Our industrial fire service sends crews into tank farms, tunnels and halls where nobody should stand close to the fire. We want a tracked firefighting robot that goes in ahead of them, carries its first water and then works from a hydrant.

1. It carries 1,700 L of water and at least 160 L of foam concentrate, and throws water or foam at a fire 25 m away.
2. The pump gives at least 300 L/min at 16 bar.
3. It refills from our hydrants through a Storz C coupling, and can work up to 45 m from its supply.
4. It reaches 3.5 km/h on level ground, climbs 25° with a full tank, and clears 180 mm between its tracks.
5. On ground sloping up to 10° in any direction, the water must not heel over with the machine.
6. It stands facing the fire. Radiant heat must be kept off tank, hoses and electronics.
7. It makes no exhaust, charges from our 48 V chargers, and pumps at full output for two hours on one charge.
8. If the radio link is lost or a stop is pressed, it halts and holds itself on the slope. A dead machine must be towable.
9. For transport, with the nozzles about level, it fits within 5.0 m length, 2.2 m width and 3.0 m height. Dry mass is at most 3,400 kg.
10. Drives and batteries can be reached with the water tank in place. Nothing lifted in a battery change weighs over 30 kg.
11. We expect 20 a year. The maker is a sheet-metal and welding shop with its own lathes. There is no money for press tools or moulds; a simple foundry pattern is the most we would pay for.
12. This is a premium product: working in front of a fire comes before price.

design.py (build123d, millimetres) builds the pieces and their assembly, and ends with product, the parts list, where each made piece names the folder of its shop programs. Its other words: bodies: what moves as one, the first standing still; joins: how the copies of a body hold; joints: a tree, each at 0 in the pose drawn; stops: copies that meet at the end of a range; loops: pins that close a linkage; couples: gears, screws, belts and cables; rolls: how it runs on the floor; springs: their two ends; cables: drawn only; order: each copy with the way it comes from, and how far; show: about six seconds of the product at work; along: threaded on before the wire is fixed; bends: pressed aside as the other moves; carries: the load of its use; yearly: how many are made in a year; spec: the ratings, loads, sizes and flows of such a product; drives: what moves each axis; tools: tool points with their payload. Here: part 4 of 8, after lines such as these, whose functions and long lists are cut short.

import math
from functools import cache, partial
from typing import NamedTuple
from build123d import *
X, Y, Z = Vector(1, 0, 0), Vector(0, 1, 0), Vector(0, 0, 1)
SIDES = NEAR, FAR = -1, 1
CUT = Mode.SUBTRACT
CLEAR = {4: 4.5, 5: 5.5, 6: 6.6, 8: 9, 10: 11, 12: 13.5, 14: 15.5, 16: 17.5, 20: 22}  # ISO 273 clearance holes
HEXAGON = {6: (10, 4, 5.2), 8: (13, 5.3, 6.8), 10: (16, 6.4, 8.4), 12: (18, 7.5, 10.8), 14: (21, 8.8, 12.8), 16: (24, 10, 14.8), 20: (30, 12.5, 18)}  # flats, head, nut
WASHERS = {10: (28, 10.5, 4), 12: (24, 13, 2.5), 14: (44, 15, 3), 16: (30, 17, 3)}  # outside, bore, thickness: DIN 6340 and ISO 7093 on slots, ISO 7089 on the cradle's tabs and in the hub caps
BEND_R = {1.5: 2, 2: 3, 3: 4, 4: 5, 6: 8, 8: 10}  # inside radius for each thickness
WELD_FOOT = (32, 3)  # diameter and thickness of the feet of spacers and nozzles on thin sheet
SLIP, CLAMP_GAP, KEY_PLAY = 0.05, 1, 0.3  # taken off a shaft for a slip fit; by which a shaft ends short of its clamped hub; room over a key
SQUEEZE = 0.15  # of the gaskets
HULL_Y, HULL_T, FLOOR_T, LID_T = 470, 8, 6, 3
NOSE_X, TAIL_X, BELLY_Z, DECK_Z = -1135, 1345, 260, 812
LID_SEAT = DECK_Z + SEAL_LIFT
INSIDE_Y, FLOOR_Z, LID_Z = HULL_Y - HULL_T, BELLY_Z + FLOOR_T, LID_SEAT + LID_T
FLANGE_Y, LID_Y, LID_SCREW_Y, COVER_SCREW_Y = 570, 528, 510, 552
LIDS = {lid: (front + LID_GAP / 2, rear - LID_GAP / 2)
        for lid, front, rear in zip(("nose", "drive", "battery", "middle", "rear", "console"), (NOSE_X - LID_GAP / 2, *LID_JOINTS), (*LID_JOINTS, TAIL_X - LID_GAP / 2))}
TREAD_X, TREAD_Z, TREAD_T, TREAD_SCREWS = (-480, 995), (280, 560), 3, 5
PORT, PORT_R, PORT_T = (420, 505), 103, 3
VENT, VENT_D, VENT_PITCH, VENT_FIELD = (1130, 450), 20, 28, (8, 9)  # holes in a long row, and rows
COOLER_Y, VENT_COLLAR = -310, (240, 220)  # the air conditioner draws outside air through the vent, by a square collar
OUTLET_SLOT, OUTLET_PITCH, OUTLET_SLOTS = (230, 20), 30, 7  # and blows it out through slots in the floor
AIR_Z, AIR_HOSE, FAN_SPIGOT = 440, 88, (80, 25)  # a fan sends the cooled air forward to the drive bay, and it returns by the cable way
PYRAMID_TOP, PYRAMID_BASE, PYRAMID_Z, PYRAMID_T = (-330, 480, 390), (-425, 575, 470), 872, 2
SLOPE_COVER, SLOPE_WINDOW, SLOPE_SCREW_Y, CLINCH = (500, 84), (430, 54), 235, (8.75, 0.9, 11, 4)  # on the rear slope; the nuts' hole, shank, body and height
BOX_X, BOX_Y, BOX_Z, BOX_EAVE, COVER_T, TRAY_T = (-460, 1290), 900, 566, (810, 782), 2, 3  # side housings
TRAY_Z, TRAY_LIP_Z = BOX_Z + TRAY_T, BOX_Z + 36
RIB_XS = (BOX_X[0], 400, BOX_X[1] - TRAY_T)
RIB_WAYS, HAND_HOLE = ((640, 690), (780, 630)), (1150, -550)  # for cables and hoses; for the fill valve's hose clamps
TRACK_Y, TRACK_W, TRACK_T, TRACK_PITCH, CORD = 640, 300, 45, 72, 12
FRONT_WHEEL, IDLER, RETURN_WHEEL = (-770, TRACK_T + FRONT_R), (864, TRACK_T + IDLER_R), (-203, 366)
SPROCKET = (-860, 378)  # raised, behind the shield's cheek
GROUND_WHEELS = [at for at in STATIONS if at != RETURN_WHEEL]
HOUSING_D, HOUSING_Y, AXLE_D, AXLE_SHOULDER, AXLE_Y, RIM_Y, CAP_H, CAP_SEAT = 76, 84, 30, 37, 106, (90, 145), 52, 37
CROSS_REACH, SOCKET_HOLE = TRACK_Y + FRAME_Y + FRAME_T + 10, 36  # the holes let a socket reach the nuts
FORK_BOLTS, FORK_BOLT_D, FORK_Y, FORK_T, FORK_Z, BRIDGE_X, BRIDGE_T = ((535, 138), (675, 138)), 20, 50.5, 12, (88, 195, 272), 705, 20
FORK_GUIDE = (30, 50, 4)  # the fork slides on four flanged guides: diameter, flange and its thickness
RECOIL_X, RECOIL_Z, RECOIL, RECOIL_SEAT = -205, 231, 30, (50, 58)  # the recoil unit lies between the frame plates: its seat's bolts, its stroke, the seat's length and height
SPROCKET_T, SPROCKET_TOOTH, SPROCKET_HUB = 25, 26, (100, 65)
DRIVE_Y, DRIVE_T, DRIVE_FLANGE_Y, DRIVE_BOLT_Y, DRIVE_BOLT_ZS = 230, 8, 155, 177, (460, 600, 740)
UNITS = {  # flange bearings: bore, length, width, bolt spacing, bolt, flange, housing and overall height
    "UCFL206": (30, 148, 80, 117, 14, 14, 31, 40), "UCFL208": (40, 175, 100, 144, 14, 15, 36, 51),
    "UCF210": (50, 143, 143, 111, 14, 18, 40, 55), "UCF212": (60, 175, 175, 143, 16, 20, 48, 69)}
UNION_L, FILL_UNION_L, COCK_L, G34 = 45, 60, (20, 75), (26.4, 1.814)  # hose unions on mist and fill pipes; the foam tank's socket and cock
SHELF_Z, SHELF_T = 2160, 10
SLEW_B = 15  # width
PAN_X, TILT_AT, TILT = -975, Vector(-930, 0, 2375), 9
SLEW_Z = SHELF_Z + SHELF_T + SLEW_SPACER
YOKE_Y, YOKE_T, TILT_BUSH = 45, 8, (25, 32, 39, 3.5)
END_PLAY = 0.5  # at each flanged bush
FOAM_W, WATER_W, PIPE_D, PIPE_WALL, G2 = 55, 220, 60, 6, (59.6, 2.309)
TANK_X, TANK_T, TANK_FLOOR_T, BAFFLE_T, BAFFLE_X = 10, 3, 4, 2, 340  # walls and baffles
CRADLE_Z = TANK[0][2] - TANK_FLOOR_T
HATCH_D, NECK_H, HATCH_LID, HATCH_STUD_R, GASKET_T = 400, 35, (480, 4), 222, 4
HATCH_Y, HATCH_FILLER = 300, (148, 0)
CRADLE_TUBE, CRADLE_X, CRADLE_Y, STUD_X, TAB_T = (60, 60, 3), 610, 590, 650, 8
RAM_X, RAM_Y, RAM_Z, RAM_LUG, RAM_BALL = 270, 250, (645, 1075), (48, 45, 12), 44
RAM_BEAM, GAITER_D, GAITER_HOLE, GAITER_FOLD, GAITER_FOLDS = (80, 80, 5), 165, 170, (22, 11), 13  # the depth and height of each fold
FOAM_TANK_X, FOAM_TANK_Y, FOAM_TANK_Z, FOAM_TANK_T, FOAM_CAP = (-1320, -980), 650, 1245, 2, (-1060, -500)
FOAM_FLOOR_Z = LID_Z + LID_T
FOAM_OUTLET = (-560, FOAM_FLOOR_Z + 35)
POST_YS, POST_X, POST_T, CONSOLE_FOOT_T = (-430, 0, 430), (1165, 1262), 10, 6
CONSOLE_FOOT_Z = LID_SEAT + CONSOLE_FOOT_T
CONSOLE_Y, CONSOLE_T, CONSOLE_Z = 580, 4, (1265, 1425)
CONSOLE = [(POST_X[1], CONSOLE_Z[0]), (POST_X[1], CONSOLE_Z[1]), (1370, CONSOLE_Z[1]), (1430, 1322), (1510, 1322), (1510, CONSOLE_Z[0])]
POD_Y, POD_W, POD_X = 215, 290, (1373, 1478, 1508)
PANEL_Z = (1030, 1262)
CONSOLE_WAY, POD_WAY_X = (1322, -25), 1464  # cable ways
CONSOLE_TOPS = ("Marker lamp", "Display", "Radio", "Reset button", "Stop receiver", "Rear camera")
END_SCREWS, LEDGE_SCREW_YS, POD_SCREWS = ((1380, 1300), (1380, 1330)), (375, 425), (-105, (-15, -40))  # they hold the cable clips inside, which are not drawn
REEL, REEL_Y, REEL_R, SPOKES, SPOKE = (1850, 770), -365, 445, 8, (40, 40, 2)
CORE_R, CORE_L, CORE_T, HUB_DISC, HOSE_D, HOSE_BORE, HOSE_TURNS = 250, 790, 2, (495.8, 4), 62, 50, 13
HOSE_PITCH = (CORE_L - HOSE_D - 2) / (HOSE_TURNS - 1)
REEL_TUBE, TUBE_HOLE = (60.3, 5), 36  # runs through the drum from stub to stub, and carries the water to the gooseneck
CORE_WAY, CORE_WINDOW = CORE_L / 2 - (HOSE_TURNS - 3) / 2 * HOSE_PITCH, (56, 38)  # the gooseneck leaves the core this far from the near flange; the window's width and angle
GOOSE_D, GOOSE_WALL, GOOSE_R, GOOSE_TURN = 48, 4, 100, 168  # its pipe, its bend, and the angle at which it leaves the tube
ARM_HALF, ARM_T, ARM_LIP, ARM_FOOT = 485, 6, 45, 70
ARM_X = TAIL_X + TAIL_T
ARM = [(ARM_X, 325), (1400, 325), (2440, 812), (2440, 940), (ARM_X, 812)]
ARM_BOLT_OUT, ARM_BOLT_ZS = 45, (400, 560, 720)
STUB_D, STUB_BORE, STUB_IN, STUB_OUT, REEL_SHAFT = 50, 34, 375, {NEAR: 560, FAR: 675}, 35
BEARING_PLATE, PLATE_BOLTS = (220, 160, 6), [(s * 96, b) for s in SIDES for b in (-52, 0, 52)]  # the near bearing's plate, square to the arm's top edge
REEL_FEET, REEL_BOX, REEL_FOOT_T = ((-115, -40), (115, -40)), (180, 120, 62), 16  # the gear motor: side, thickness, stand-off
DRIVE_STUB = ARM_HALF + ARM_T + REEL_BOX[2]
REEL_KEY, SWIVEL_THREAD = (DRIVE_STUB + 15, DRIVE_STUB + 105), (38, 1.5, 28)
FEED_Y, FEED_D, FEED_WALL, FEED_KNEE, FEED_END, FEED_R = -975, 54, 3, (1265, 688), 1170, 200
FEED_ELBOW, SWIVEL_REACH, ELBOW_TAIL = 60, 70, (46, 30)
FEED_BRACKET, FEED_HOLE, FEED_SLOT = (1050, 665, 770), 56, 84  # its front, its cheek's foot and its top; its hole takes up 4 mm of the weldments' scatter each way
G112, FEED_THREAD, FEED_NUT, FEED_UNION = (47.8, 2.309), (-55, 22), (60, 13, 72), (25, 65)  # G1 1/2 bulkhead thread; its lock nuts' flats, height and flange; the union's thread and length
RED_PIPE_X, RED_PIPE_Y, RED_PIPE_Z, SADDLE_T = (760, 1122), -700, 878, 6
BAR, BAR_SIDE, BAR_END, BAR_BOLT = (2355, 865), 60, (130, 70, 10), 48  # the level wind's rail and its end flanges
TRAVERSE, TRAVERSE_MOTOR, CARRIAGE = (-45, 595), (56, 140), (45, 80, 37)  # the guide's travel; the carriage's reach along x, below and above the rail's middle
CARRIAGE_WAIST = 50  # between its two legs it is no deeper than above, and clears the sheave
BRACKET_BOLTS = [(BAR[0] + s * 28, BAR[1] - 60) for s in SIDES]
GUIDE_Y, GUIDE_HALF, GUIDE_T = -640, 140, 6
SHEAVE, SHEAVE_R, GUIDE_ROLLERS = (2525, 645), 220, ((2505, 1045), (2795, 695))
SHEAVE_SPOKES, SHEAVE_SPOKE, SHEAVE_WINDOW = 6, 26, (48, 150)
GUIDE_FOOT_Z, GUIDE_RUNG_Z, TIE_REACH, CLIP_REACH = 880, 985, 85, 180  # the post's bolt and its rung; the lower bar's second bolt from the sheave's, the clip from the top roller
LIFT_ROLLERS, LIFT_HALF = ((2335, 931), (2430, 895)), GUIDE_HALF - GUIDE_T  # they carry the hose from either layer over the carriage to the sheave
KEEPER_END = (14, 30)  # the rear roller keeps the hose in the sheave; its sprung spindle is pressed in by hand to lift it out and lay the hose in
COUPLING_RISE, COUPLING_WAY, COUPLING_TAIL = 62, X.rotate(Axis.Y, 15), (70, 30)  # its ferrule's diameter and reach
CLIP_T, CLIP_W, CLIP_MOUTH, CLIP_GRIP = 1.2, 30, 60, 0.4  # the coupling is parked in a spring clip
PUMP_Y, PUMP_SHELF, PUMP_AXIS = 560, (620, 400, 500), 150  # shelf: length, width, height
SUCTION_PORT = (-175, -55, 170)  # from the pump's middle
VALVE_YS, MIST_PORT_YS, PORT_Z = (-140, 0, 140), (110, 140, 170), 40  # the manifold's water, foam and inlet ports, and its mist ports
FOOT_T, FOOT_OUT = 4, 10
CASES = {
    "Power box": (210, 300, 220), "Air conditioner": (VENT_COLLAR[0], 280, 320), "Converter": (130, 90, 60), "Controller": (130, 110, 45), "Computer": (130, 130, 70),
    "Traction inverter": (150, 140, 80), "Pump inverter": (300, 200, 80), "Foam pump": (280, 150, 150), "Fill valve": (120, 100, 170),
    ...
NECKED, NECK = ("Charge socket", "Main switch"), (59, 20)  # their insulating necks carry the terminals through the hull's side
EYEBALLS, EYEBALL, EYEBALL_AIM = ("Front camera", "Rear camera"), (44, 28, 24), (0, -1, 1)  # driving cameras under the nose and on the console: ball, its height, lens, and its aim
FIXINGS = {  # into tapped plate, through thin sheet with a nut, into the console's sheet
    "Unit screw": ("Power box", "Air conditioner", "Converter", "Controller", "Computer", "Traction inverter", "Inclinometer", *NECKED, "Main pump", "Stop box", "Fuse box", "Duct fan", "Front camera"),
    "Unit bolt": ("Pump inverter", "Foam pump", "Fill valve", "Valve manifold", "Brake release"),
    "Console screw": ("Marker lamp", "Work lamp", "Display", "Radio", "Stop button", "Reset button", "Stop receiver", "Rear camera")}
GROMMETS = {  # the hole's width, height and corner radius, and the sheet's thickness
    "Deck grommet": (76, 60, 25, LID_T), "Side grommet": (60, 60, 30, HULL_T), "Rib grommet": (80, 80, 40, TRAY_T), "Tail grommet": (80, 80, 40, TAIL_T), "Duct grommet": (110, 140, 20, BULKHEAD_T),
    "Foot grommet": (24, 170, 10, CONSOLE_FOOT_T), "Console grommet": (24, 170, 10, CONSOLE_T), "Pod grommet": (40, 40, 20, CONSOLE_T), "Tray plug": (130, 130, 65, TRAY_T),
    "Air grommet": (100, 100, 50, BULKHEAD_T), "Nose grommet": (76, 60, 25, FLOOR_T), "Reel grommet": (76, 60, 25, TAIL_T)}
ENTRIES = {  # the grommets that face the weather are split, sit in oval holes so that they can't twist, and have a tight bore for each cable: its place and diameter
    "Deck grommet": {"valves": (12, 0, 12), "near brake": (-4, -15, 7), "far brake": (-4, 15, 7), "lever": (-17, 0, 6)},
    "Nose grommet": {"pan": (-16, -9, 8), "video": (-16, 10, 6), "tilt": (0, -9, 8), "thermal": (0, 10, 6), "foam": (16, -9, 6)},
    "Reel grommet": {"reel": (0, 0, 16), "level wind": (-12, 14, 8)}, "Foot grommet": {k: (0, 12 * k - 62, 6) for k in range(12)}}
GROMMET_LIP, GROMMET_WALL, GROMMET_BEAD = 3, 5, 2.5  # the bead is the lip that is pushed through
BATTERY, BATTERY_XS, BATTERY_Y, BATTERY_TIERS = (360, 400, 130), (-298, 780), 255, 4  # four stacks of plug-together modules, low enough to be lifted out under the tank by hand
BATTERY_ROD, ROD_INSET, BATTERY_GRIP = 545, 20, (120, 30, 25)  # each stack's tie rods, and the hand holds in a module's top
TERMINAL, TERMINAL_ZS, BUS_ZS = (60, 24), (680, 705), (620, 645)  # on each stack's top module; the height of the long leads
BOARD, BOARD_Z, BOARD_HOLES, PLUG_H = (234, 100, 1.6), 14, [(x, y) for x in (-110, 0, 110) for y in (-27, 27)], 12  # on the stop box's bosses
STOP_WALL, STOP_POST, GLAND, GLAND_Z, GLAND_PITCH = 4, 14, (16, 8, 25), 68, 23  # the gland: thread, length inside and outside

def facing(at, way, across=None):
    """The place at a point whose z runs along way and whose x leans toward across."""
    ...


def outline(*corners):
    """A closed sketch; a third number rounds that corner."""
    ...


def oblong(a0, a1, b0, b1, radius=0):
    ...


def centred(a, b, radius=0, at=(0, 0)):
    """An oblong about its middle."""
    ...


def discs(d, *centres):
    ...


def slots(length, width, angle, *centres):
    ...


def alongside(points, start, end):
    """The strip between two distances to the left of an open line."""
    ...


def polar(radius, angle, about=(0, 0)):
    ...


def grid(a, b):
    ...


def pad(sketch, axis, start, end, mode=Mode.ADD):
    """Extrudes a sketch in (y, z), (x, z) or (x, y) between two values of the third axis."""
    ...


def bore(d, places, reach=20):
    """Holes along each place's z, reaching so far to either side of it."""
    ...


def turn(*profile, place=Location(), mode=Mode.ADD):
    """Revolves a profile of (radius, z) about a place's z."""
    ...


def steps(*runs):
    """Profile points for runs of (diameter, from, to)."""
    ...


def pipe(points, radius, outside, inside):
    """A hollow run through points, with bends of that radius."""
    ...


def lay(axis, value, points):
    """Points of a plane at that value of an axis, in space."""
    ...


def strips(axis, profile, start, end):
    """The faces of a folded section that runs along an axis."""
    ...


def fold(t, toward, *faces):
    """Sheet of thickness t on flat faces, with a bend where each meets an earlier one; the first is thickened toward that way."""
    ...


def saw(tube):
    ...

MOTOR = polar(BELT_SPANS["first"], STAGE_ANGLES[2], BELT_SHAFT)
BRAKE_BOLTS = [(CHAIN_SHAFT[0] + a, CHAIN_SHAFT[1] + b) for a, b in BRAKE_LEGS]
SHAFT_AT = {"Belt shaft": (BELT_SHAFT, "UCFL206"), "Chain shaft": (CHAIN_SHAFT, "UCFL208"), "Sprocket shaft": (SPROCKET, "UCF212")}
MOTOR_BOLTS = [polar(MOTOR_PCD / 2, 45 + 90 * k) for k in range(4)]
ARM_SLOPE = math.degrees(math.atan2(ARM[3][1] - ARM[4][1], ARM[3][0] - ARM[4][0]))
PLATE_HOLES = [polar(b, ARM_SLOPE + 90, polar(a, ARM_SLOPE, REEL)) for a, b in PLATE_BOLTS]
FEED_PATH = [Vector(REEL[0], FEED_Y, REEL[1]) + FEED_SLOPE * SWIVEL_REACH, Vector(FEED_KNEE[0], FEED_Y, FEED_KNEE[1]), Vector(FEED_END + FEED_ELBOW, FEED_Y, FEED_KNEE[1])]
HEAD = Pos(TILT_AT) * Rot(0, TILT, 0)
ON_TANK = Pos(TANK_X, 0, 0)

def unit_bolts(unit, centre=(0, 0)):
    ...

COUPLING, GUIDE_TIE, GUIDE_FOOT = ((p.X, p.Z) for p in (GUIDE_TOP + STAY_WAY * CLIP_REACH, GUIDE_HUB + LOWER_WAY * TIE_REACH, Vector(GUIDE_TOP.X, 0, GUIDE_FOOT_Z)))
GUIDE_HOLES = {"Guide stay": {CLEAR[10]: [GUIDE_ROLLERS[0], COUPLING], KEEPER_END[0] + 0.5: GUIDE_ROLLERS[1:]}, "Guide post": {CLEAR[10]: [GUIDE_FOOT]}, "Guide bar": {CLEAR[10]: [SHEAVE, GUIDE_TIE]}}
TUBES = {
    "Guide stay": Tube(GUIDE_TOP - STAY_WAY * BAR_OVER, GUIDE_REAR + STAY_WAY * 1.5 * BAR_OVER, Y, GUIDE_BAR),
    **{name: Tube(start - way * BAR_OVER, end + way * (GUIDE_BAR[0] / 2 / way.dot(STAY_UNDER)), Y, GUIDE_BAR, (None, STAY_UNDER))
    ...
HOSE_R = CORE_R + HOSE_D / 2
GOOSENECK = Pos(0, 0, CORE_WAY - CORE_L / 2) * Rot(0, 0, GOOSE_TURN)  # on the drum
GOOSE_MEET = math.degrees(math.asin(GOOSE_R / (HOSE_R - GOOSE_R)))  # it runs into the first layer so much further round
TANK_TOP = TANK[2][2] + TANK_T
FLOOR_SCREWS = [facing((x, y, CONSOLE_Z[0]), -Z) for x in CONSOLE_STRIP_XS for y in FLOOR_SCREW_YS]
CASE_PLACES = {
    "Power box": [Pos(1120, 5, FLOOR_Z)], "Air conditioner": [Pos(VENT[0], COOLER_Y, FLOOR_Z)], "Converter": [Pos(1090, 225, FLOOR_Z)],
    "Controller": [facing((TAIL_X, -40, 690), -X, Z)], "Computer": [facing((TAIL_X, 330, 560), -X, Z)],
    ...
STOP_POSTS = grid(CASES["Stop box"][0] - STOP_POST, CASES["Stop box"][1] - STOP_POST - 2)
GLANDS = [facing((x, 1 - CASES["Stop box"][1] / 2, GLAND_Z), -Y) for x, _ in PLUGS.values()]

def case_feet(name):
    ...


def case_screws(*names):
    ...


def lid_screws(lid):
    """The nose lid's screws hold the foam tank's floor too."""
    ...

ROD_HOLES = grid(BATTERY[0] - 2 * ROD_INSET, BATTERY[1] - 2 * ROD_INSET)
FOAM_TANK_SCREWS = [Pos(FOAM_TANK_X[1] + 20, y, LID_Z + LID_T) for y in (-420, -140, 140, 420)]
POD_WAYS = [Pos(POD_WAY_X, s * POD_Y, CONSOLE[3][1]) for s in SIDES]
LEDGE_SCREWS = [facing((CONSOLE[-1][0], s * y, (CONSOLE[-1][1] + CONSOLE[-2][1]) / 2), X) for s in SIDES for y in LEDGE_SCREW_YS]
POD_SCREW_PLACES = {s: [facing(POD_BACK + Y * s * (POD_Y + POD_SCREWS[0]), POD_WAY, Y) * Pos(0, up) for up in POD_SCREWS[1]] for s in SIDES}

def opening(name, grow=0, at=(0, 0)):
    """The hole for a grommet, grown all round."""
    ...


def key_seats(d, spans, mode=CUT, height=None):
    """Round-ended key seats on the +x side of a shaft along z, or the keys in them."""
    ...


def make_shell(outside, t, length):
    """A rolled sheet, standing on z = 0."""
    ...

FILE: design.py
def make_ram_gaiter():
    """Its neck is clamped on the rod, and its grooved hem is buttoned into the pyramid's top."""
    with BuildPart() as gaiter:
        top, deck, r, (depth, height) = RAM_Z[1] - RAM_Z[0] - 50, PYRAMID_Z - RAM_Z[0], GAITER_D / 2, GAITER_FOLD
        folds, under = [(r - depth * (k % 2), top - 12 - height * k) for k in range(GAITER_FOLDS)], deck - PYRAMID_T
        hem = steps((GAITER_HOLE + 2 * GROMMET_BEAD, deck + GROMMET_LIP, deck), (GAITER_HOLE, deck, under), (GAITER_HOLE + 2 * GROMMET_WALL, under, under - GROMMET_LIP))
        turn((20, top), (r - 20, top), *folds, (r, deck + GROMMET_LIP), *hem, (r - 4, under - GROMMET_LIP), *[(a - 4, z) for a, z in folds[::-1]], (r - 22, top - 5), (20, top - 5))
    return gaiter.part


def make_ram_ball():
    with BuildPart() as ball:
        Sphere(RAM_BALL / 2)
        pad(discs(24), "y", -RAM_BALL / 2, RAM_BALL / 2)
        bore(16.1, [facing((0, 0, 0), Y)], RAM_BALL)
    return ball.part


def make_foam_tank_floor():
    with BuildPart() as floor:
        pad(oblong(FOAM_TANK_X[0] - 5, FOAM_TANK_X[1] + 35, -FOAM_TANK_Y - 5, FOAM_TANK_Y + 5, 5), "z", LID_Z, FOAM_FLOOR_Z)
        bore(CLEAR[6], FOAM_TANK_SCREWS)
        bore(CLEAR[8], lid_screws("nose"))
    return floor.part


def make_foam_tank_shell():
    with BuildPart() as shell:
        front, rear = FOAM_TANK_X
        fold(FOAM_TANK_T, X, *strips("y", [(front, FOAM_FLOOR_Z), (front, FOAM_TANK_Z), (rear, FOAM_TANK_Z)], -FOAM_TANK_Y, FOAM_TANK_Y))
        bore(80, [Pos(*FOAM_CAP, FOAM_TANK_Z)])
    return shell.part


def make_foam_tank_back():
    with BuildPart() as back:
        faces = FOAM_TANK_X[1] - FOAM_TANK_T, FOAM_TANK_X[1]
        pad(oblong(-FOAM_TANK_Y, FOAM_TANK_Y, FOAM_FLOOR_Z, FOAM_TANK_Z - FOAM_TANK_T), "x", *faces)
        pad(discs(22, FOAM_OUTLET), "x", *faces, CUT)
    return back.part


def make_foam_tank_end():
    with BuildPart() as end:
        front, rear, top, r = FOAM_TANK_X[0] + FOAM_TANK_T, FOAM_TANK_X[1] - FOAM_TANK_T, FOAM_TANK_Z - FOAM_TANK_T, BEND_R[FOAM_TANK_T]
        pad(outline((front, FOAM_FLOOR_Z), (rear, FOAM_FLOOR_Z), (rear, top), (front, top, r)), "y", -FOAM_TANK_T / 2, FOAM_TANK_T / 2)
    return end.part


def make_filler_cap():
    with BuildPart() as cap:
        turn((40, 0), *steps((88, 0, 14), (104, 14, 32)), (46, 36), (0, 36), (0, 28), (40, 28))
    return cap.part


def make_foam_socket():
    with BuildPart() as socket:
        turn((G34[0] / 2, 0), (17, 0), (17, COCK_L[0]), (G34[0] / 2, COCK_L[0]))
    return socket.part


def make_foam_cock(shut=False):
    with BuildPart() as cock:
        turn((0, -14), *steps((G34[0], -14, 0), (36, 0, 40), (32, 40, 55), (28, 55, COCK_L[1])), (0, COCK_L[1]))
        pad(discs(12, (0, 20)), "x", 0, 24)
        pad(slots(44, 12, 0, (4, 20)) if shut else slots(44, 12, 90, (0, 24)), "x", 24, 29)  # handle
        for start, end in ((-14, 8), (32, COCK_L[1])) if shut else ((-14, COCK_L[1]),):
            pad(discs(18), "z", start, end, CUT)
    return cock.part


# Console

def make_console_foot():
    with BuildPart() as foot:
        pad(oblong(*LIDS["console"], -LID_Y, LID_Y, 6), "z", LID_SEAT, CONSOLE_FOOT_Z)
        bore(CLEAR[8], lid_screws("console"))
        pad(opening("Foot grommet", at=CONSOLE_WAY), "z", LID_SEAT, CONSOLE_FOOT_Z, CUT)
    return foot.part


def make_console_post():
    with BuildPart() as post:
        (front, rear), top, faces = POST_X, CONSOLE_Z[1], (-POST_T / 2, POST_T / 2)
        pad(outline((front, CONSOLE_FOOT_Z), (rear, CONSOLE_FOOT_Z), (rear, top), (rear + 165, top), (rear + 165, top + 30, 15), (front + 10, top + 95, 55)), "y", *faces)
        middle = (front + rear) / 2 + 3
        pad(slots(140, 48, 90, (middle, 935), (middle, 1130)), "y", *faces, CUT)
        pad(slots(70, 40, 90, (middle, 1275), (middle + 2, 1375)), "y", *faces, CUT)
    return post.part


def make_console_panel():
    with BuildPart() as panel:
        x = POST_X[1]
        fold(CONSOLE_T, X, *strips("y", [(x, PANEL_Z[1]), (x, PANEL_Z[0]), (x + 35, PANEL_Z[0])], POST_YS[0] - 15, POST_YS[2] + 15))
    return panel.part


def make_console_shell():
    with BuildPart() as shell:
        fold(CONSOLE_T, X, *strips("y", CONSOLE, -CONSOLE_Y, CONSOLE_Y))
        bore(4, case_screws(*CONSOLE_TOPS), 10)
        bore(20, [place for name in CONSOLE_TOPS for place in CASE_PLACES[name]], 10)
        bore(GROMMETS["Pod grommet"][0], POD_WAYS, 10)
        bore(6, LEDGE_SCREWS, 10)
    return shell.part


def make_console_end():
    with BuildPart() as end:
        pad(outline(*CONSOLE) - discs(6, *END_SCREWS), "y", -CONSOLE_T / 2, CONSOLE_T / 2)
    return end.part


def make_console_floor():
    with BuildPart() as floor:
        inset, faces = CONSOLE_T + 1, (CONSOLE_Z[0], CONSOLE_Z[0] + CONSOLE_T)
        pad(oblong(CONSOLE[0][0] + inset, CONSOLE[-1][0] - inset, 1 - CONSOLE_Y, CONSOLE_Y - 1, 3), "z", *faces)
        pad(opening("Console grommet", at=CONSOLE_WAY), "z", *faces, CUT)
        bore(CLEAR[6], FLOOR_SCREWS)
    return floor.part


def make_console_pod():
    with BuildPart() as pod:
        (front, eave, rear), top, ledge, half = POD_X, CONSOLE_Z[1], CONSOLE[3][1], POD_W / 2
        cheek = [(front, top), (eave - 8, top), (rear - 8, ledge), (CONSOLE[3][0] + 3, ledge)]
        roof = strips("y", [(front, top), (eave, top)], -half, half)[0]
        back = strips("y", [(eave, top), (rear, ledge + 2)], CONSOLE_T + 0.5 - half, half - CONSOLE_T - 0.5)[0]
        fold(CONSOLE_T, -Z, roof, back, *(lay("y", s * half, cheek) for s in SIDES))
        for s in SIDES:
            here = Pos(0, -s * POD_Y, 0)
            bore(4, [here * place for place in case_screws("Work lamp", "Stop button") if place.position.Y * s > 0], 10)
            bore(16, [here * CASE_PLACES[name][s == FAR] for name in ("Work lamp", "Stop button")], 10)
            bore(6, [here * place for place in POD_SCREW_PLACES[s]], 10)
    return pod.part


# Hose reel

def make_reel_arm(side):
    """The web's inner face lies on y = 0, and the flanges turn outward."""
    with BuildPart() as arm:
        def lip(p, q, start, end, width):
            p, q = lay("y", 0, [p, q])
            way = (q - p).normalized()
            p, q = p + way * start, q - way * end
            return [p, q, q + Y * side * width, p + Y * side * width]
        fold(ARM_T, side * Y, lay("y", 0, ARM), lip(ARM[1], ARM[2], 20, 0, ARM_LIP), lip(ARM[3], ARM[4], 0, 30, ARM_LIP), lip(ARM[4], ARM[0], 30, 20, ARM_FOOT))
        faces = -ARM_T - 1, ARM_T + 1
        pad(outline((1420, 410, 25), (1715, 548, 25), (1715, 795, 25), (1420, 760, 25)), "y", *faces, CUT)
        pad(outline((1990, 675, 20), (2250, 797, 20), (2250, 858, 20), (1990, 828, 20)), "y", *faces, CUT)
        pad(discs(STUB_D + 20, REEL), "y", *faces, CUT)
        pad(discs(CLEAR[14] if side == FAR else SOCKET_HOLE, *unit_bolts("UCF210", REEL)), "y", *faces, CUT)
        pad(discs(CLEAR[10], *[(BAR[0] + s * BAR_BOLT, BAR[1]) for s in SIDES]), "y", *faces, CUT)
        bore(CLEAR[12], [facing((ARM_X, side * ARM_BOLT_OUT, z), X) for z in ARM_BOLT_ZS], 10)
        if side == FAR:
            pad(discs(CLEAR[10], *[(REEL[0] + a, REEL[1] + b) for a, b in REEL_FEET]), "y", *faces, CUT)
            pad(discs(TRAVERSE_MOTOR[0] + 4, BAR), "y", *faces, CUT)
        else:
            pad(discs(CLEAR[8], *PLATE_HOLES), "y", *faces, CUT)
    return arm.part


def make_bearing_plate():
    with BuildPart() as plate:
        length, width, t = BEARING_PLATE
        pad(centred(length, width, 12).moved(Location(REEL, ARM_SLOPE)), "y", -t, 0)
        pad(discs(STUB_D + 20, REEL) + discs(CLEAR[14], *unit_bolts("UCF210", REEL)) + discs(CLEAR[8], *PLATE_HOLES), "y", -t, 0, CUT)
    return plate.part


def make_hub_disc():
    """Open between the spokes, so that the gooseneck's weld can be seen."""
    with BuildPart() as disc:
        pad(discs(HUB_DISC[0]), "z", 0, HUB_DISC[1])
        pad(discs(REEL_TUBE[0] + 0.3), "z", 0, HUB_DISC[1], CUT)
        apex = polar((SPOKE[0] / 2 + 4) / math.sin(math.pi / SPOKES), 180 / SPOKES)
        window = outline((*apex, 12), *[(*polar(0.66 * CORE_R, angle, apex), 12) for angle in (0, 360 / SPOKES)]).face()
        pad(Compound([window.rotate(Axis.Z, k * 360 / SPOKES) for k in range(SPOKES)]), "z", 0, HUB_DISC[1], CUT)
    return disc.part


def make_reel_tube():
    with BuildPart() as tube:
        saw(TUBES["Reel tube"])
        pad(discs(TUBE_HOLE, (0, SPOKE[0] + CORE_WAY)), "x", 0, REEL_TUBE[0], CUT)
    return tube.part


def make_gooseneck():
    """Leaves the reel's tube along +x, and bends into the hose's first turn."""
    with BuildPart() as neck:
        with BuildLine() as path:
            lead = Line((REEL_TUBE[1], 0), (polar(HOSE_R - GOOSE_R, GOOSE_MEET)[0], 0))
            bend = JernArc(lead @ 1, lead % 1, GOOSE_R, 90 + GOOSE_MEET)
            JernArc(bend @ 1, bend % 1, HOSE_R, 20)
        turn((0, -12), (HOSE_D / 2 - 1, -12), (HOSE_D / 2 - 1, 12), (0, 12), place=Rot(0, 0, GOOSE_MEET + 4) * facing(X * HOSE_R, Y))  # union
        for d, mode in ((GOOSE_D, Mode.ADD), (GOOSE_D - 2 * GOOSE_WALL, CUT)):
            add(Solid.sweep(discs(d).face().moved(facing(lead @ 0, X)), path.wire()), mode=mode)
        bore(REEL_TUBE[0], [Location()], GOOSE_D)
    return neck.part


def sector(inner, outer, width, start, end):
    """Part of a ring about z, between two angles."""
    return Solid.revolve(oblong(inner, outer, -width / 2, width / 2).face().moved(Rot(0, 0, start) * Plane.XZ.location), end - start, Axis.Z)


def make_reel_stub(side):
    with BuildPart() as stub:
        r, end, thread_r, depth = STUB_D / 2, STUB_OUT[side], SWIVEL_THREAD[0] / 2, SWIVEL_THREAD[2] + 6
        if side == NEAR:  # hollow, with M38 x 1.5 for the swivel
            turn((STUB_BORE / 2, STUB_IN), (r - 1, STUB_IN), (r, STUB_IN + 1), (r, end - 1), (r - 1, end), (thread_r, end), (thread_r, end - depth), (STUB_BORE / 2, end - depth))
        else:
            turn((0, STUB_IN), (r - 1, STUB_IN), (r, STUB_IN + 1), (r, DRIVE_STUB - 1), (r - 1, DRIVE_STUB), (REEL_SHAFT / 2, DRIVE_STUB), (REEL_SHAFT / 2, end - 1), (REEL_SHAFT / 2 - 1, end), (0, end))
            key_seats(REEL_SHAFT, [REEL_KEY])
    return stub.part


def make_reel_core():
    with BuildPart() as core:
        add(make_shell(2 * CORE_R, CORE_T, CORE_L))
        width, angle = CORE_WINDOW
        add(sector(CORE_R - 10, CORE_R + 10, width, 180 - angle / 2, 180 + angle / 2).moved(Pos(0, 0, CORE_WAY)), mode=CUT)
    return core.part


def make_hose():
    with BuildPart() as hose:  # two layers of closed, 24-sided rings, pressed flat against the core; their bores are square
        turns = [(HOSE_R + layer * (HOSE_D - 2), (k - (HOSE_TURNS - 1) / 2) * HOSE_PITCH) for layer in (0, 1) for k in range(HOSE_TURNS)]
        with BuildSketch(Plane.XZ):
            with Locations(*turns):
                RegularPolygon(HOSE_D / 2, 24)
            add(oblong(CORE_R, turns[-1][0], turns[0][1], turns[-1][1]))
            with Locations(*turns):
                Rectangle(0.85 * HOSE_BORE, 0.85 * HOSE_BORE, mode=CUT)
        revolve(axis=Axis.Z)
        add(sector(CORE_R - 10, CORE_R + HOSE_D + 1, HOSE_D, 0, GOOSE_MEET + 8).moved(GOOSENECK), mode=CUT)
    return hose.part


def make_reel_gearbox():
    with BuildPart() as case:
        side, thick, rise = REEL_BOX
        pad(oblong(-side / 2, side / 2, -side / 2, side / 2, 15), "z", rise, rise + thick)
        pad(slots(2 * REEL_FEET[1][0] + 30, 30, 0, (0, -REEL_FEET[0][1])), "z", rise, rise + REEL_FOOT_T)
        feet = [(a, -b) for a, b in REEL_FEET]
        pad(discs(26, *feet), "z", 0, rise)
        turn((0, 75), *steps((96, 75, 125), (116, 125, 310), (100, 310, 360)), (0, 360), place=facing((0, 0, rise + thick / 2), -Y))
        pad(discs(55.2), "z", 0, rise + thick, CUT)
        pad(discs(79), "z", rise + 15, rise + thick - 15, CUT)
        pad(discs(CLEAR[10], *feet), "z", 0, rise + REEL_FOOT_T, CUT)
    return case.part


def make_swivel_rotor():
    with BuildPart() as rotor:
        d, _, length = SWIVEL_THREAD
        turn((15, -length), *steps((d, -length, 0), (56, 0, 8), (40, 8, 14), (48, 14, 20), (40, 20, 24)), (15, 24))
    return rotor.part

def make_swivel_body():
    """Its outlet points along +x."""
    with BuildPart() as body:
        height = REEL_Y - STUB_OUT[NEAR] - FEED_Y
        turn((0, 8.5), (36, 8.5), (36, height + 34, 25), (0, height + 34))
        turn((0, 0), (FEED_D / 2, 0), (FEED_D / 2, SWIVEL_REACH), (0, SWIVEL_REACH), place=facing(Z * height, X))
        turn((0, 30), *steps((16, 30, 46), (9, 46, 72), (14, 72, 82)), (0, 86), place=facing(Z * 26, -Y))  # grease nipple
        pad(discs(40.2), "z", 0, height + 18, CUT)
        pad(discs(48.2), "z", 13.9, 20.1, CUT)
        pad(discs(FEED_D - 16, (0, height)), "x", 0, SWIVEL_REACH, CUT)
    return body.part


def make_feed_pipe():
    with BuildPart() as tube:
        pipe(FEED_PATH, FEED_R, FEED_D, FEED_D - 2 * FEED_WALL)
    return tube.part


def make_feed_bracket():
    """Behind the near cover, from the rear rib round to the hull's side: it takes the feed pipe's thrust."""
    with BuildPart() as bracket:
        (front, foot, top), face = FEED_BRACKET, COVER_T - BOX_Y
        fold(HULL_T, Y, lay("y", face, [(front, TRAY_LIP_Z), (RIB_XS[-1], TRAY_LIP_Z), (RIB_XS[-1], top), (front, top)]), strips("z", [(front, face), (front, -HULL_Y)], foot, top)[0])
        bore(FEED_HOLE, [facing((FEED_END, face, FEED_KNEE[1]), Y)])
    return bracket.part


def make_feed_elbow():
    """Its threaded tail passes the bracket, whose face is z = 0; it turns toward +x, and ends in a union."""
    with BuildPart() as elbow:
        rise, (tip, shoulder), r = COVER_T - BOX_Y - FEED_Y, FEED_THREAD, FEED_D / 2
        pipe([(0, 0, shoulder + 2), (0, 0, rise), (FEED_ELBOW, 0, rise)], 40, FEED_D, FEED_D - 10)
        turn((19, tip), *steps((G112[0], tip, shoulder), (FEED_D + 8, shoulder, shoulder + 10)), (r - 4, shoulder + 10), (19, shoulder))
        turn((r - 2, 2), (r + 6, 2), (r + 6, 18), (r - 2, 18), place=facing((FEED_ELBOW, 0, rise), -X))
    return elbow.part


def make_feed_nut():
    with BuildPart() as nut:
        flats, height, flange = FEED_NUT
        pad(discs(flange), "z", 0, 3)
        pad(hexagon(flats), "z", 3, height)
        pad(discs(G112[0]), "z", 0, height, CUT)
    return nut.part


def make_feed_union():
    with BuildPart() as union:
        depth, length = FEED_UNION
        pad(hexagon(55), "z", 0, depth + 3)
        pad(discs(54), "z", depth + 3, length)
        pad(discs(G112[0]), "z", 0, depth, CUT)
        pad(discs(38), "z", depth, length, CUT)
    return union.part


def make_wall_elbow(rise, run, d):
    """Stands on a sheet at z = 0, with a hose tail through it, and turns toward +x, where it ends in a union."""
    with BuildPart() as elbow:
        pipe([(0, 0, 0), (0, 0, rise), (run, 0, rise)], 40, d, d - 10)
        r, tail = ELBOW_TAIL[0] / 2 - 0.2, ELBOW_TAIL[1]
        turn((r - 3, -tail), (r, -tail), (r, 0), (d / 2 + 6, 0), (d / 2 + 6, 16), (d / 2 - 2, 16), (r - 3, 2))
        turn((d / 2 - 2, 2), (d / 2 + 6, 2), (d / 2 + 6, 18), (d / 2 - 2, 18), place=facing((run, 0, rise), -X))
    return elbow.part


def make_fill_union():
    with BuildPart() as union:
        turn((PIPE_D / 2 - 3, 0), *steps((PIPE_D, 0, 12), (78, 12, 34), (66, 34, FILL_UNION_L)), (22, FILL_UNION_L))
    return union.part


def make_pipe_saddle():
    with BuildPart() as saddle:
        pad(outline((-36, DECK_Z + COVER_T), (36, DECK_Z + COVER_T), (28, RED_PIPE_Z - 14), (-28, RED_PIPE_Z - 14)), "x", -SADDLE_T / 2, SADDLE_T / 2)
        pad(discs(PIPE_D, (0, RED_PIPE_Z)), "x", -SADDLE_T / 2, SADDLE_T / 2, CUT)
    return saddle.part


def rail_section(grow):
    half = BAR_SIDE / 2 + grow
    return oblong(BAR[0] - half, BAR[0] + half, BAR[1] - half, BAR[1] + half, 4)


def make_traverse_axis():
    """The level wind: its screw moves the guide by one hose width for each turn of the reel, and its end blocks are the stops."""
    with BuildPart() as axis:
        (x, z), (length, height, t), far = BAR, BAR_END, REEL_Y + ARM_HALF
        pad(rail_section(0), "y", REEL_Y - ARM_HALF, far)
        for s, travel in zip(SIDES, TRAVERSE):
            end = REEL_Y + s * ARM_HALF
            pad(rail_section((height - BAR_SIDE) / 2), "y", end, GUIDE_Y + travel + s * GUIDE_HALF)
            pad(oblong(x - length / 2, x + length / 2, z - height / 2, z + height / 2, 8), "y", end, end - s * t)
            pad(discs(10, *[(x + h * BAR_BOLT, z) for h in SIDES]), "y", end, end - s * t, CUT)
        pad(discs(TRAVERSE_MOTOR[0], BAR), "y", far, far + TRAVERSE_MOTOR[1])
    return axis.part


def make_traverse_carriage():
    with BuildPart() as carriage:
        (x, z), (half, below, above), ends = BAR, CARRIAGE, [GUIDE_Y + s * GUIDE_HALF for s in SIDES]
        pad(oblong(x - half, x + half, z - below, z + above, 5), "y", *ends)
        pad(rail_section(SLIP), "y", *ends, CUT)
        pad(oblong(x - half, x + half, z - below, z + above) - rail_section(above - BAR_SIDE / 2 - 1), "y", GUIDE_Y - CARRIAGE_WAIST, GUIDE_Y + CARRIAGE_WAIST, CUT)
        bore(10, [facing((bx, y, bz), Y) for bx, bz in BRACKET_BOLTS for y in ends], 22)
    return carriage.part


def make_sheave_bracket():
    """Its jaw reaches round the rail's end blocks."""
    with BuildPart() as bracket:
        (x, z), jaw, faces = BAR, BAR_END[1] / 2 + 2, (-GUIDE_T / 2, GUIDE_T / 2)
        (ax, az), (bx, bz) = LIFT_ROLLERS
        pad(outline((2305, z - jaw), (x + jaw + 1, z - jaw, 5), (x + jaw + 1, z + jaw, 5), (ax - 24, z + jaw, 8), (ax - 24, az + 24, 20), (ax + 40, az + 24, 40), (bx + 30, bz + 16, 30),
                    (GUIDE_FOOT[0] + 18, GUIDE_FOOT_Z + 22, 15), (GUIDE_FOOT[0] + 28, z - jaw, 40), (GUIDE_TIE[0] + 34, GUIDE_TIE[1] - 14, 20), (SHEAVE[0], SHEAVE[1] - 24, 30), (2305, 655, 20)), "y", *faces)
        pad(discs(CLEAR[10], SHEAVE, GUIDE_TIE, GUIDE_FOOT, *BRACKET_BOLTS, *LIFT_ROLLERS), "y", *faces, CUT)
    return bracket.part


def guide_holes(name):
    """Diameter and place along the tube of each bolt or spindle that crosses it."""
    return [(d, (at - TUBES[name].start).length) for d, points in GUIDE_HOLES[name].items() for at in lay("y", 0, points)]


def make_guide_bar(name):
    with BuildPart() as bar:
        saw(TUBES[name])
        for d, along in guide_holes(name):
            bore(d, [facing(Z * along, X)])
    return bar.part


def make_spindle(half, collar):
    with BuildPart() as spindle:
        end = [(10, collar), (14, collar), (14, half), (5, half), (5, half - 24), (0, half - 24)]
        turn(*end, *[(a, -z) for a, z in end[::-1]])
    return spindle.part


def make_keeper_spindle():
    with BuildPart() as spindle:
        (d, length), collar, half = KEEPER_END, GUIDE_HALF + 0.5, GUIDE_HALF + GUIDE_T
        end = [(10, collar), *steps((28, collar, half), (d, half, half + length)), (0, half + length)]
        turn(*end, *[(a, -z) for a, z in end[::-1]])
    return spindle.part


def make_guide_roller(half=GUIDE_HALF):
    with BuildPart() as roller:
        turn((10.1, -half), (25, -half), (25, half), (10.1, half))
    return roller.part


def make_sheave():
    with BuildPart() as sheave:
        r, (hub, rim_r), pitch = SHEAVE_R, SHEAVE_WINDOW, 360 / SHEAVE_SPOKES
        half = [(10.1, 40), (32, 40), (36, 7), (rim_r + 2, 7), (r - 60, 21), (r - 44, 30), (r, 42), (r, 36), (r - 24, 28), (r - 36, 19), (r - 42, 8)]
        turn(*half, *[(c[0], -c[1], *c[2:]) for c in half[::-1]])
        with BuildSketch() as window:
            apex = polar(SHEAVE_SPOKE / 2 / math.sin(math.radians(pitch / 2)), pitch / 2)
            Circle(rim_r)
            Circle(hub, mode=CUT)
            Polygon(apex, polar(2 * r, 0, apex), polar(2 * r, pitch, apex), align=None, mode=Mode.INTERSECT)
            fillet(window.vertices(), 10)
        pad(Compound([window.face().rotate(Axis.Z, pitch * (k + 0.5)) for k in range(SHEAVE_SPOKES)]), "z", -10, 10, CUT)
    return sheave.part


def make_coupling():
    """Storz C; the hose enters along +z."""
    with BuildPart() as coupling:
        d, tail = COUPLING_TAIL
        turn((24, -tail), *steps((d, -tail, 80), (98, 80, 125), (84, 125, 140)), (24, 140))
    return coupling.part


def make_coupling_clip():
    """Stands on a tapped foot at z = 0, and grips along x; its lips flare to lead the coupling in."""
    with BuildPart() as holder:
        r, centre = (COUPLING_TAIL[0] - CLIP_GRIP) / 2, (0, COUPLING_RISE)
        (y, z), faces = polar(r, math.degrees(math.acos(CLIP_MOUTH / 2 / r)), centre), (-CLIP_W / 2, CLIP_W / 2)
        pad((discs(2 * (r + CLIP_T), centre) - discs(2 * r, centre)) & oblong(-2 * r, 2 * r, 0, z), "x", *faces)
        for s in SIDES:
            pad(alongside([(s * y, z), (s * (y + 6), z + 14)], 0, -s * CLIP_T), "x", *faces)
        pad(discs(20), "z", 0, COUPLING_RISE - r - CLIP_T / 2)
        pad(discs(10), "z", 0, 22, CUT)
    return holder.part


def make_pump_shelf():
    with BuildPart() as shelf:
        length, width, z = PUMP_SHELF
        cheek = [(ARM_X, z), (ARM_X + length, z), (ARM_X + length, z - 50), (ARM_X, z - 170)]
        fold(FLOOR_T, -Z, strips("x", [(PUMP_Y - width / 2, z), (PUMP_Y + width / 2, z)], ARM_X, ARM_X + length)[0], *(lay("y", PUMP_Y + s * width / 2, cheek) for s in SIDES))
        bore(6, case_screws("Main pump"), 12)
    return shelf.part


# Bought units and the stop board

def case_base(name):
    length, width, _ = CASES[name]
    pad(oblong(-length / 2 - 2 * FOOT_OUT, length / 2 + 2 * FOOT_OUT, -width / 2, width / 2, 5), "z", 0, FOOT_T)
    pad(discs(CLEAR[4 if name in FIXINGS["Console screw"] else 6], *case_feet(name)), "z", 0, FOOT_T, CUT)


def make_case(name, fins=0):
    with BuildPart() as case:
        length, width, height = CASES[name]
        case_base(name)
        pad(oblong(-length / 2, length / 2, 1 - width / 2, width / 2 - 1, 8), "z", FOOT_T, height)
        if fins:
            pad(slots(length - 30, width / fins / 2.5, 0, *[(0, (k + 0.5 - fins / 2) * (width - 20) / fins) for k in range(fins)]), "z", height - 10, height, CUT)
        if name == "Stop button":
            turn((0, height), (14, height), (14, height + 16), (20, height + 16), (20, height + 30, 8), (0, height + 30))
        if name in ("Charge socket", "Work lamp"):
            pad(oblong(-22, 22, -22, 22, 10), "z", height, height + 6)
        if name == "Reset button":
            pad(discs(22), "z", height, height + 6)
        if name == "Main switch":  # the knob takes a padlock
            pad(discs(56), "z", height, height + 6)
            pad(slots(52, 14, 0, (0, 0)), "z", height + 6, height + 24)
            bore(8, [facing((14, 0, height + 15), Y)], 8)
        if name in NECKED:
            pad(discs(NECK[0]), "z", -NECK[1], 0)
        if name == "Brake release":  # the lever, folded down
            pad(outline((70, height), (40, height), (30, height + 12), (-130, height + 12, 6), (-130, height + 28, 6), (70, height + 28, 12)), "y", -10, 10)
            pad(centred(50, 30, 3, (-40, 0)), "z", height, height + 8)  # its safety switch
        if name in EYEBALLS:
            ball, rise, lens = EYEBALL
            with Locations((0, 0, rise)):
                Sphere(ball / 2)
            turn((0, 0), (lens / 2, 0), (lens / 2, ball / 2 + 3), (0, ball / 2 + 3), place=facing(Z * rise, EYEBALL_AIM))
        if name == "Duct fan":
            pad(discs(FAN_SPIGOT[0]), "z", -FAN_SPIGOT[1], 0)
            pad(discs(FAN_SPIGOT[0] - 4), "z", -FAN_SPIGOT[1], height, CUT)
    return case.part


def make_air_conditioner():
    with BuildPart() as case:
        add(make_case("Air conditioner", fins=10))
        (outside, inside), wall, axis = VENT_COLLAR, 2 - CASES["Air conditioner"][1] / 2, (0, VENT[1] - FLOOR_Z)
        mouth = (1 - SQUEEZE) * GASKET_T - INSIDE_Y - COOLER_Y
        pad(centred(outside, outside, 12, axis), "y", mouth, wall + 8)
        pad(centred(inside, inside, 4, axis), "y", mouth, wall + 20, CUT)  # the condenser's inlet and outlet
        pad(centred(OUTLET_SLOTS * OUTLET_PITCH, OUTLET_SLOT[0] + 10, 4), "z", 0, 20, CUT)
    return case.part


def make_vent_gasket():
    with BuildPart() as gasket:
        outside, inside = VENT_COLLAR
        pad(centred(outside, outside, 12) - centred(inside, inside, 4), "z", 0, GASKET_T)
    return gasket.part


def make_foam_pump():
    with BuildPart() as pump:
        length, width, height = CASES["Foam pump"]
        case_base("Foam pump")
        pad(oblong(-length / 2, length / 2, -35, 35), "z", FOOT_T, 40)
        turn((0, -length / 2), *steps((130, -length / 2, -60), (80, -60, -30), (120, -30, length / 2)), (0, length / 2), place=facing(Z * height / 2, X))
    return pump.part


def make_valve_manifold():
    with BuildPart() as manifold:
        length, width, height = CASES["Valve manifold"]
        case_base("Valve manifold")
        pad(oblong(-length / 2, length / 2, -width / 2 + 1, width / 2 - 1, 8), "z", FOOT_T, 75)
        pad(slots(110, 70, 0, *[(0, y) for y in VALVE_YS]), "z", 75, height)
        pad(discs(40, (20, PORT_Z)), "y", 10 - width / 2, width / 2 - 10, CUT)
        pad(discs(14, (20, PORT_Z)), "y", -width / 2, 0, CUT)
        pad(discs(36, *[(y, PORT_Z) for y in VALVE_YS]), "x", -length / 2, 20, CUT)
        pad(discs(12, *[(y, PORT_Z) for y in MIST_PORT_YS]), "x", 20, length / 2, CUT)
    return manifold.part


def make_main_pump():
    with BuildPart() as pump:
        length, _, height = CASES["Main pump"]
        case_base("Main pump")
        pad(oblong(-length / 2, length / 2, -70, 70), "z", FOOT_T, height + 50)
        turn((0, -length / 2), *steps((260, -length / 2, -110), (150, -110, -60), (230, -60, length / 2), (200, length / 2, length / 2 + 40)), (0, length / 2 + 40), place=facing(Z * PUMP_AXIS, X))
        x, y, top = SUCTION_PORT
        turn((33, 60), (43, 60), (43, top), (33, top), place=Pos(x, y, PUMP_AXIS))
        turn((24, -10), (33, -10), (33, 30), (24, 30), place=facing((-length / 2, RIB_WAYS[0][0] - PUMP_Y, RIB_WAYS[0][1] - PUMP_SHELF[2]), -X))
    return pump.part


def make_battery(head=False):
    with BuildPart() as module:
        (length, width, height), (grip, mouth, depth) = BATTERY, BATTERY_GRIP
        pad(centred(length, width, 6), "z", 0, height)
        pad(discs(CLEAR[8], *ROD_HOLES), "z", 0, height, CUT)
        pad(slots(grip, mouth, 90, *[(s * (length / 2 - mouth), 0) for s in SIDES]), "z", height - depth, height, CUT)
        if head:
            low, high = (z - FLOOR_Z - (BATTERY_TIERS - 1) * height for z in TERMINAL_ZS)
            pad(oblong(-TERMINAL[0] / 2, TERMINAL[0] / 2, low - 14, high + 14, 5), "y", -width / 2 - TERMINAL[1], -width / 2)
    return module.part


def make_battery_rod():
    with BuildPart() as rod:
        pad(discs(8), "z", 0, BATTERY_ROD)
    return rod.part


def make_stop_box():
    with BuildPart() as box:
        length, width, height = CASES["Stop box"]
        a, b = length / 2 - STOP_WALL, width / 2 - 1 - STOP_WALL
        add(make_case("Stop box"))
        pad(oblong(-a, a, -b, b, 4), "z", FOOT_T, height, CUT)
        for places, d, top in ((STOP_POSTS, STOP_POST - 2, height), (BOARD_HOLES, 8, BOARD_Z)):
            pad(discs(d, *places), "z", FOOT_T, top)
            pad(discs(4, *places), "z", top - 10, top, CUT)
        bore(GLAND[0], GLANDS, GLAND[1])
    return box.part


def make_stop_lid():
    with BuildPart() as lid:
        length, width, _ = CASES["Stop box"]
        pad(oblong(-length / 2, length / 2, 1 - width / 2, width / 2 - 1, 8), "z", 0, STOP_WALL)
        pad(discs(CLEAR[4], *STOP_POSTS), "z", 0, STOP_WALL, CUT)
    return lid.part


def make_stop_board():
    with BuildPart() as board:
        pad(oblong(-BOARD[0] / 2, BOARD[0] / 2, -BOARD[1] / 2, BOARD[1] / 2), "z", 0, BOARD[2])
        pad(discs(4.3, *BOARD_HOLES), "z", 0, BOARD[2], CUT)
    return board.part


# Standard parts

def hexagon(flats):
    with BuildSketch() as sketch:
        RegularPolygon(flats / 2, 6, major_radius=False)
    return sketch.sketch


@cache
def make_bolt(d, length):
    with BuildPart() as bolt:
        pad(hexagon(HEXAGON[d][0]), "z", 0, HEXAGON[d][1])
        pad(discs(d), "z", -length, 0)
    return bolt.part


@cache
def make_nut(d, insert=True):
    with BuildPart() as nut:
        flats, _, height = HEXAGON[d]
        pad(hexagon(flats), "z", 0, height)
        if insert:
            turn((0, height), (0.47 * flats, height), (0.4 * flats, height + 0.3 * d), (0, height + 0.3 * d))
        pad(discs(d), "z", 0, 2 * height, CUT)
    return nut.part


def make_washer(d):
    with BuildPart() as washer:
        outside, inside, t = WASHERS[d]
        pad(discs(outside) - discs(inside), "z", 0, t)
    return washer.part


@cache
def make_button_screw(d, length):
    with BuildPart() as screw:
        turn((0, -length), (d / 2, -length), (d / 2, 0), (0.875 * d, 0), (0.8 * d, 0.22 * d), (0.36 * d, 0.55 * d), (0, 0.55 * d))
        pad(hexagon(0.6 * d), "z", 0.15 * d, d, CUT)
    return screw.part


@cache
def make_cap_screw(d, length):
    with BuildPart() as screw:
        head = {4: 7, 5: 8.5, 6: 10}[d]
        turn((0, -length), *steps((d, -length, 0), (head, 0, d)), (0, d))
        pad(hexagon(d - 1), "z", d / 2, d, CUT)
    return screw.part


def make_wing_nut():
    with BuildPart() as nut:
        turn((0, 0), (12, 0), (10, 15.6), (0, 15.6))
        pad(outline((-11, 5), (11, 5), (30, 26), (22, 31), (8, 15), (-8, 15), (-22, 31), (-30, 26)), "y", -2.4, 2.4)
        pad(discs(12), "z", 0, 32, CUT)
    return nut.part


def make_clinch_nut():
    with BuildPart() as nut:
        hole, shank, body, height = CLINCH
        turn((3, -shank), *steps((hole - SLIP, -shank, 0), (body, 0, height)), (3, height))
    return nut.part


def make_set_screw(d, length):
    with BuildPart() as screw:
        turn((0, -length), (d / 2 - 0.5, -length), (d / 2, 0.5 - length), (d / 2, 0), (0, 0))
        pad(hexagon(d / 2), "z", -0.6 * d, 0, CUT)
    return screw.part


def make_gland():
    with BuildPart() as gland:
        d, inside, outside = GLAND
        turn((0, -inside), *steps((d, -inside, 0), (d + 2, 0, 8)), (10.6, 8), (10.6, outside - 4), (7, outside), (0, outside))
        pad(hexagon(19), "z", 0, 3.5)
        pad(discs(10), "z", -inside, outside, CUT)
    return gland.part


def make_stud(length):
    with BuildPart() as stud:
        turn((0, 0), *steps((WELD_FOOT[0], 0, WELD_FOOT[1]), (12, WELD_FOOT[1], length)), (0, length))
    return stud.part


def make_grommet(name):
    """The sheet lies under z = 0."""
    with BuildPart() as grommet:
        t = GROMMETS[name][3]
        pad(opening(name), "z", -t, 0)
        for start, lap in ((0, GROMMET_WALL), (-t - GROMMET_LIP, GROMMET_BEAD)):
            pad(opening(name, lap), "z", start, start + GROMMET_LIP)
        for way in [discs(d, (a, b)) for a, b, d in ENTRIES[name].values()] if name in ENTRIES else [opening(name, -GROMMET_WALL)]:
            pad(way, "z", -t if name == "Tray plug" else -t - GROMMET_LIP, GROMMET_LIP, CUT)
    return grommet.part


def make_sleeve(outside, inside, length):
    """A spring pin, standing on z = 0."""
    with BuildPart() as sleeve:
        turn((inside / 2, 0), (outside / 2, 0), (outside / 2, length), (inside / 2, length))
    return sleeve.part


# Where the copies stand; a piece that is not listed stands as it is built

def across(points, y, way=None, up=X):
    """Places at (x, z) points on both sides, y from the middle, with z pointing outward (1) or inward (-1), or not turned."""
    return [Pos(x, s * y, z) if way is None else facing((x, s * y, z), Y * s * way, up) for s in SIDES for x, z in points]


def in_tracks(points, y=0, turned=True):
    """Places in pairs about the middle of each track."""
    return [facing((x, s * TRACK_Y + h * y, z), h * Y) if turned else Pos(x, s * TRACK_Y + h * y, z) for s in SIDES for x, z in points for h in SIDES]


def on_shaft(name):
    return across([SHAFT_AT[name][0]], 0, 1, Z)


def unit_places(name):
    centre, outer = SHAFT_AT[name][0], HULL_Y if name == "Sprocket shaft" else HULL_Y + DRIVE_T
    return [place for pair in zip(across([centre], DRIVE_Y, -1), across([centre], outer, 1)) for place in pair]


def unit_bolt_places(unit, places, walls):
    """Bolts come from behind the wall; their nuts stand on the flange."""
    bolts = [place * Pos(*hole, -wall) * Rot(180, 0, 0) for place, wall in zip(places, walls) for hole in unit_bolts(unit)]
    nuts = [place * Pos(*hole, UNITS[unit][5]) for place in places for hole in unit_bolts(unit)]
    return bolts, nuts


def on_washers(d, seats):
    """The places of the heads or nuts whose washers lie on those seats."""
    return [seat * Pos(0, 0, WASHERS[d][2]) for seat in seats]


def on_head(u, w, y=0):
    """A place on the head that looks along the jets."""
    return HEAD * facing((u, y, w), -X, Z)


def on_reel(side, y):
    return facing((REEL[0], REEL_Y + side * y, REEL[1]), side * Y)


def in_guide(points, y):
    return [facing((x, GUIDE_Y + s * y, z), s * Y) for s in SIDES for x, z in points]


PAN = Pos(PAN_X, 0, SLEW_Z)
TABLE = PAN * Pos(0, 0, SLEW_B)
PAN_DRIVE = facing((PAN_X, 0, SHELF_Z), -Z, X)
TILT_DRIVE = facing(TILT_AT + Y * (YOKE_Y + YOKE_T), Y)
TILT_AXLE = HEAD * facing((0, 0, 0), Y, Z)
HATCH = ON_TANK * Pos(0, HATCH_Y, TANK_TOP)
HATCH_LID_Z = NECK_H + (1 - SQUEEZE) * GASKET_T
PORT_Y = HULL_Y + TREAD_T + (1 - SQUEEZE) * PORT_T  # under the port cover
DRUM = Pos(REEL[0], REEL_Y, REEL[1])
RAMS = [Pos(TANK_X + RAM_X, s * RAM_Y, RAM_Z[0]) for s in SIDES]
RAM_PINS = [Pos(TANK_X + RAM_X, s * RAM_Y, z) for z in RAM_Z for s in SIDES]
RAM_GRIP = RAM_BALL + 2 * RAM_LUG[2]
RAM_BOLTS = [place * facing(Y * math.copysign(RAM_GRIP / 2, place.position.Y), Y * place.position.Y) for place in RAM_PINS]
CRADLE_MID = CRADLE_Z - CRADLE_TUBE[1] / 2
TANK_STUDS = [ON_TANK * facing((x, y, CRADLE_Z), -Z) for x, y in grid(2 * STUD_X, 2 * CRADLE_Y)]
TANK_SEATS = [place * Pos(0, 0, WELD_FOOT[1] + TAB_T) for place in TANK_STUDS]
FORK_GRIP = 2 * (FORK_Y + FORK_T + END_PLAY + FORK_GUIDE[2])
RECOILS = across([(RECOIL_X, RECOIL_Z)], TRACK_Y)
FORK_SCREWS = across(FORK_BOLTS, TRACK_Y + FORK_GRIP / 2, 1)
SPROCKET_END = TRACK_Y + SPROCKET_HUB[1]
HUB_SEATS, RETURN_SEATS = in_tracks(GROUND_WHEELS, AXLE_Y + CAP_SEAT) + across([SPROCKET], SPROCKET_END + CAP_SEAT, 1), across([RETURN_WHEEL], TRACK_Y + AXLE_Y + CAP_SEAT, 1)
MOTOR_SEATS, BRAKE_SEATS = (across(bolts, DRIVE_Y + DRIVE_T, 1) for bolts in ([(MOTOR[0] + a, MOTOR[1] + b) for a, b in MOTOR_BOLTS], BRAKE_BOLTS))
BOARD_TOP, STOP_LID = (CASE_PLACES["Stop box"][0] * Pos(0, 0, z) for z in (BOARD_Z, CASES["Stop box"][2]))
REEL_UNITS = [on_reel(s, ARM_HALF + ARM_T + BEARING_PLATE[2] * (s == NEAR)) for s in SIDES]
PLATE_SCREWS = [facing((x, REEL_UNITS[0].position.Y, z), -Y) for x, z in PLATE_HOLES]
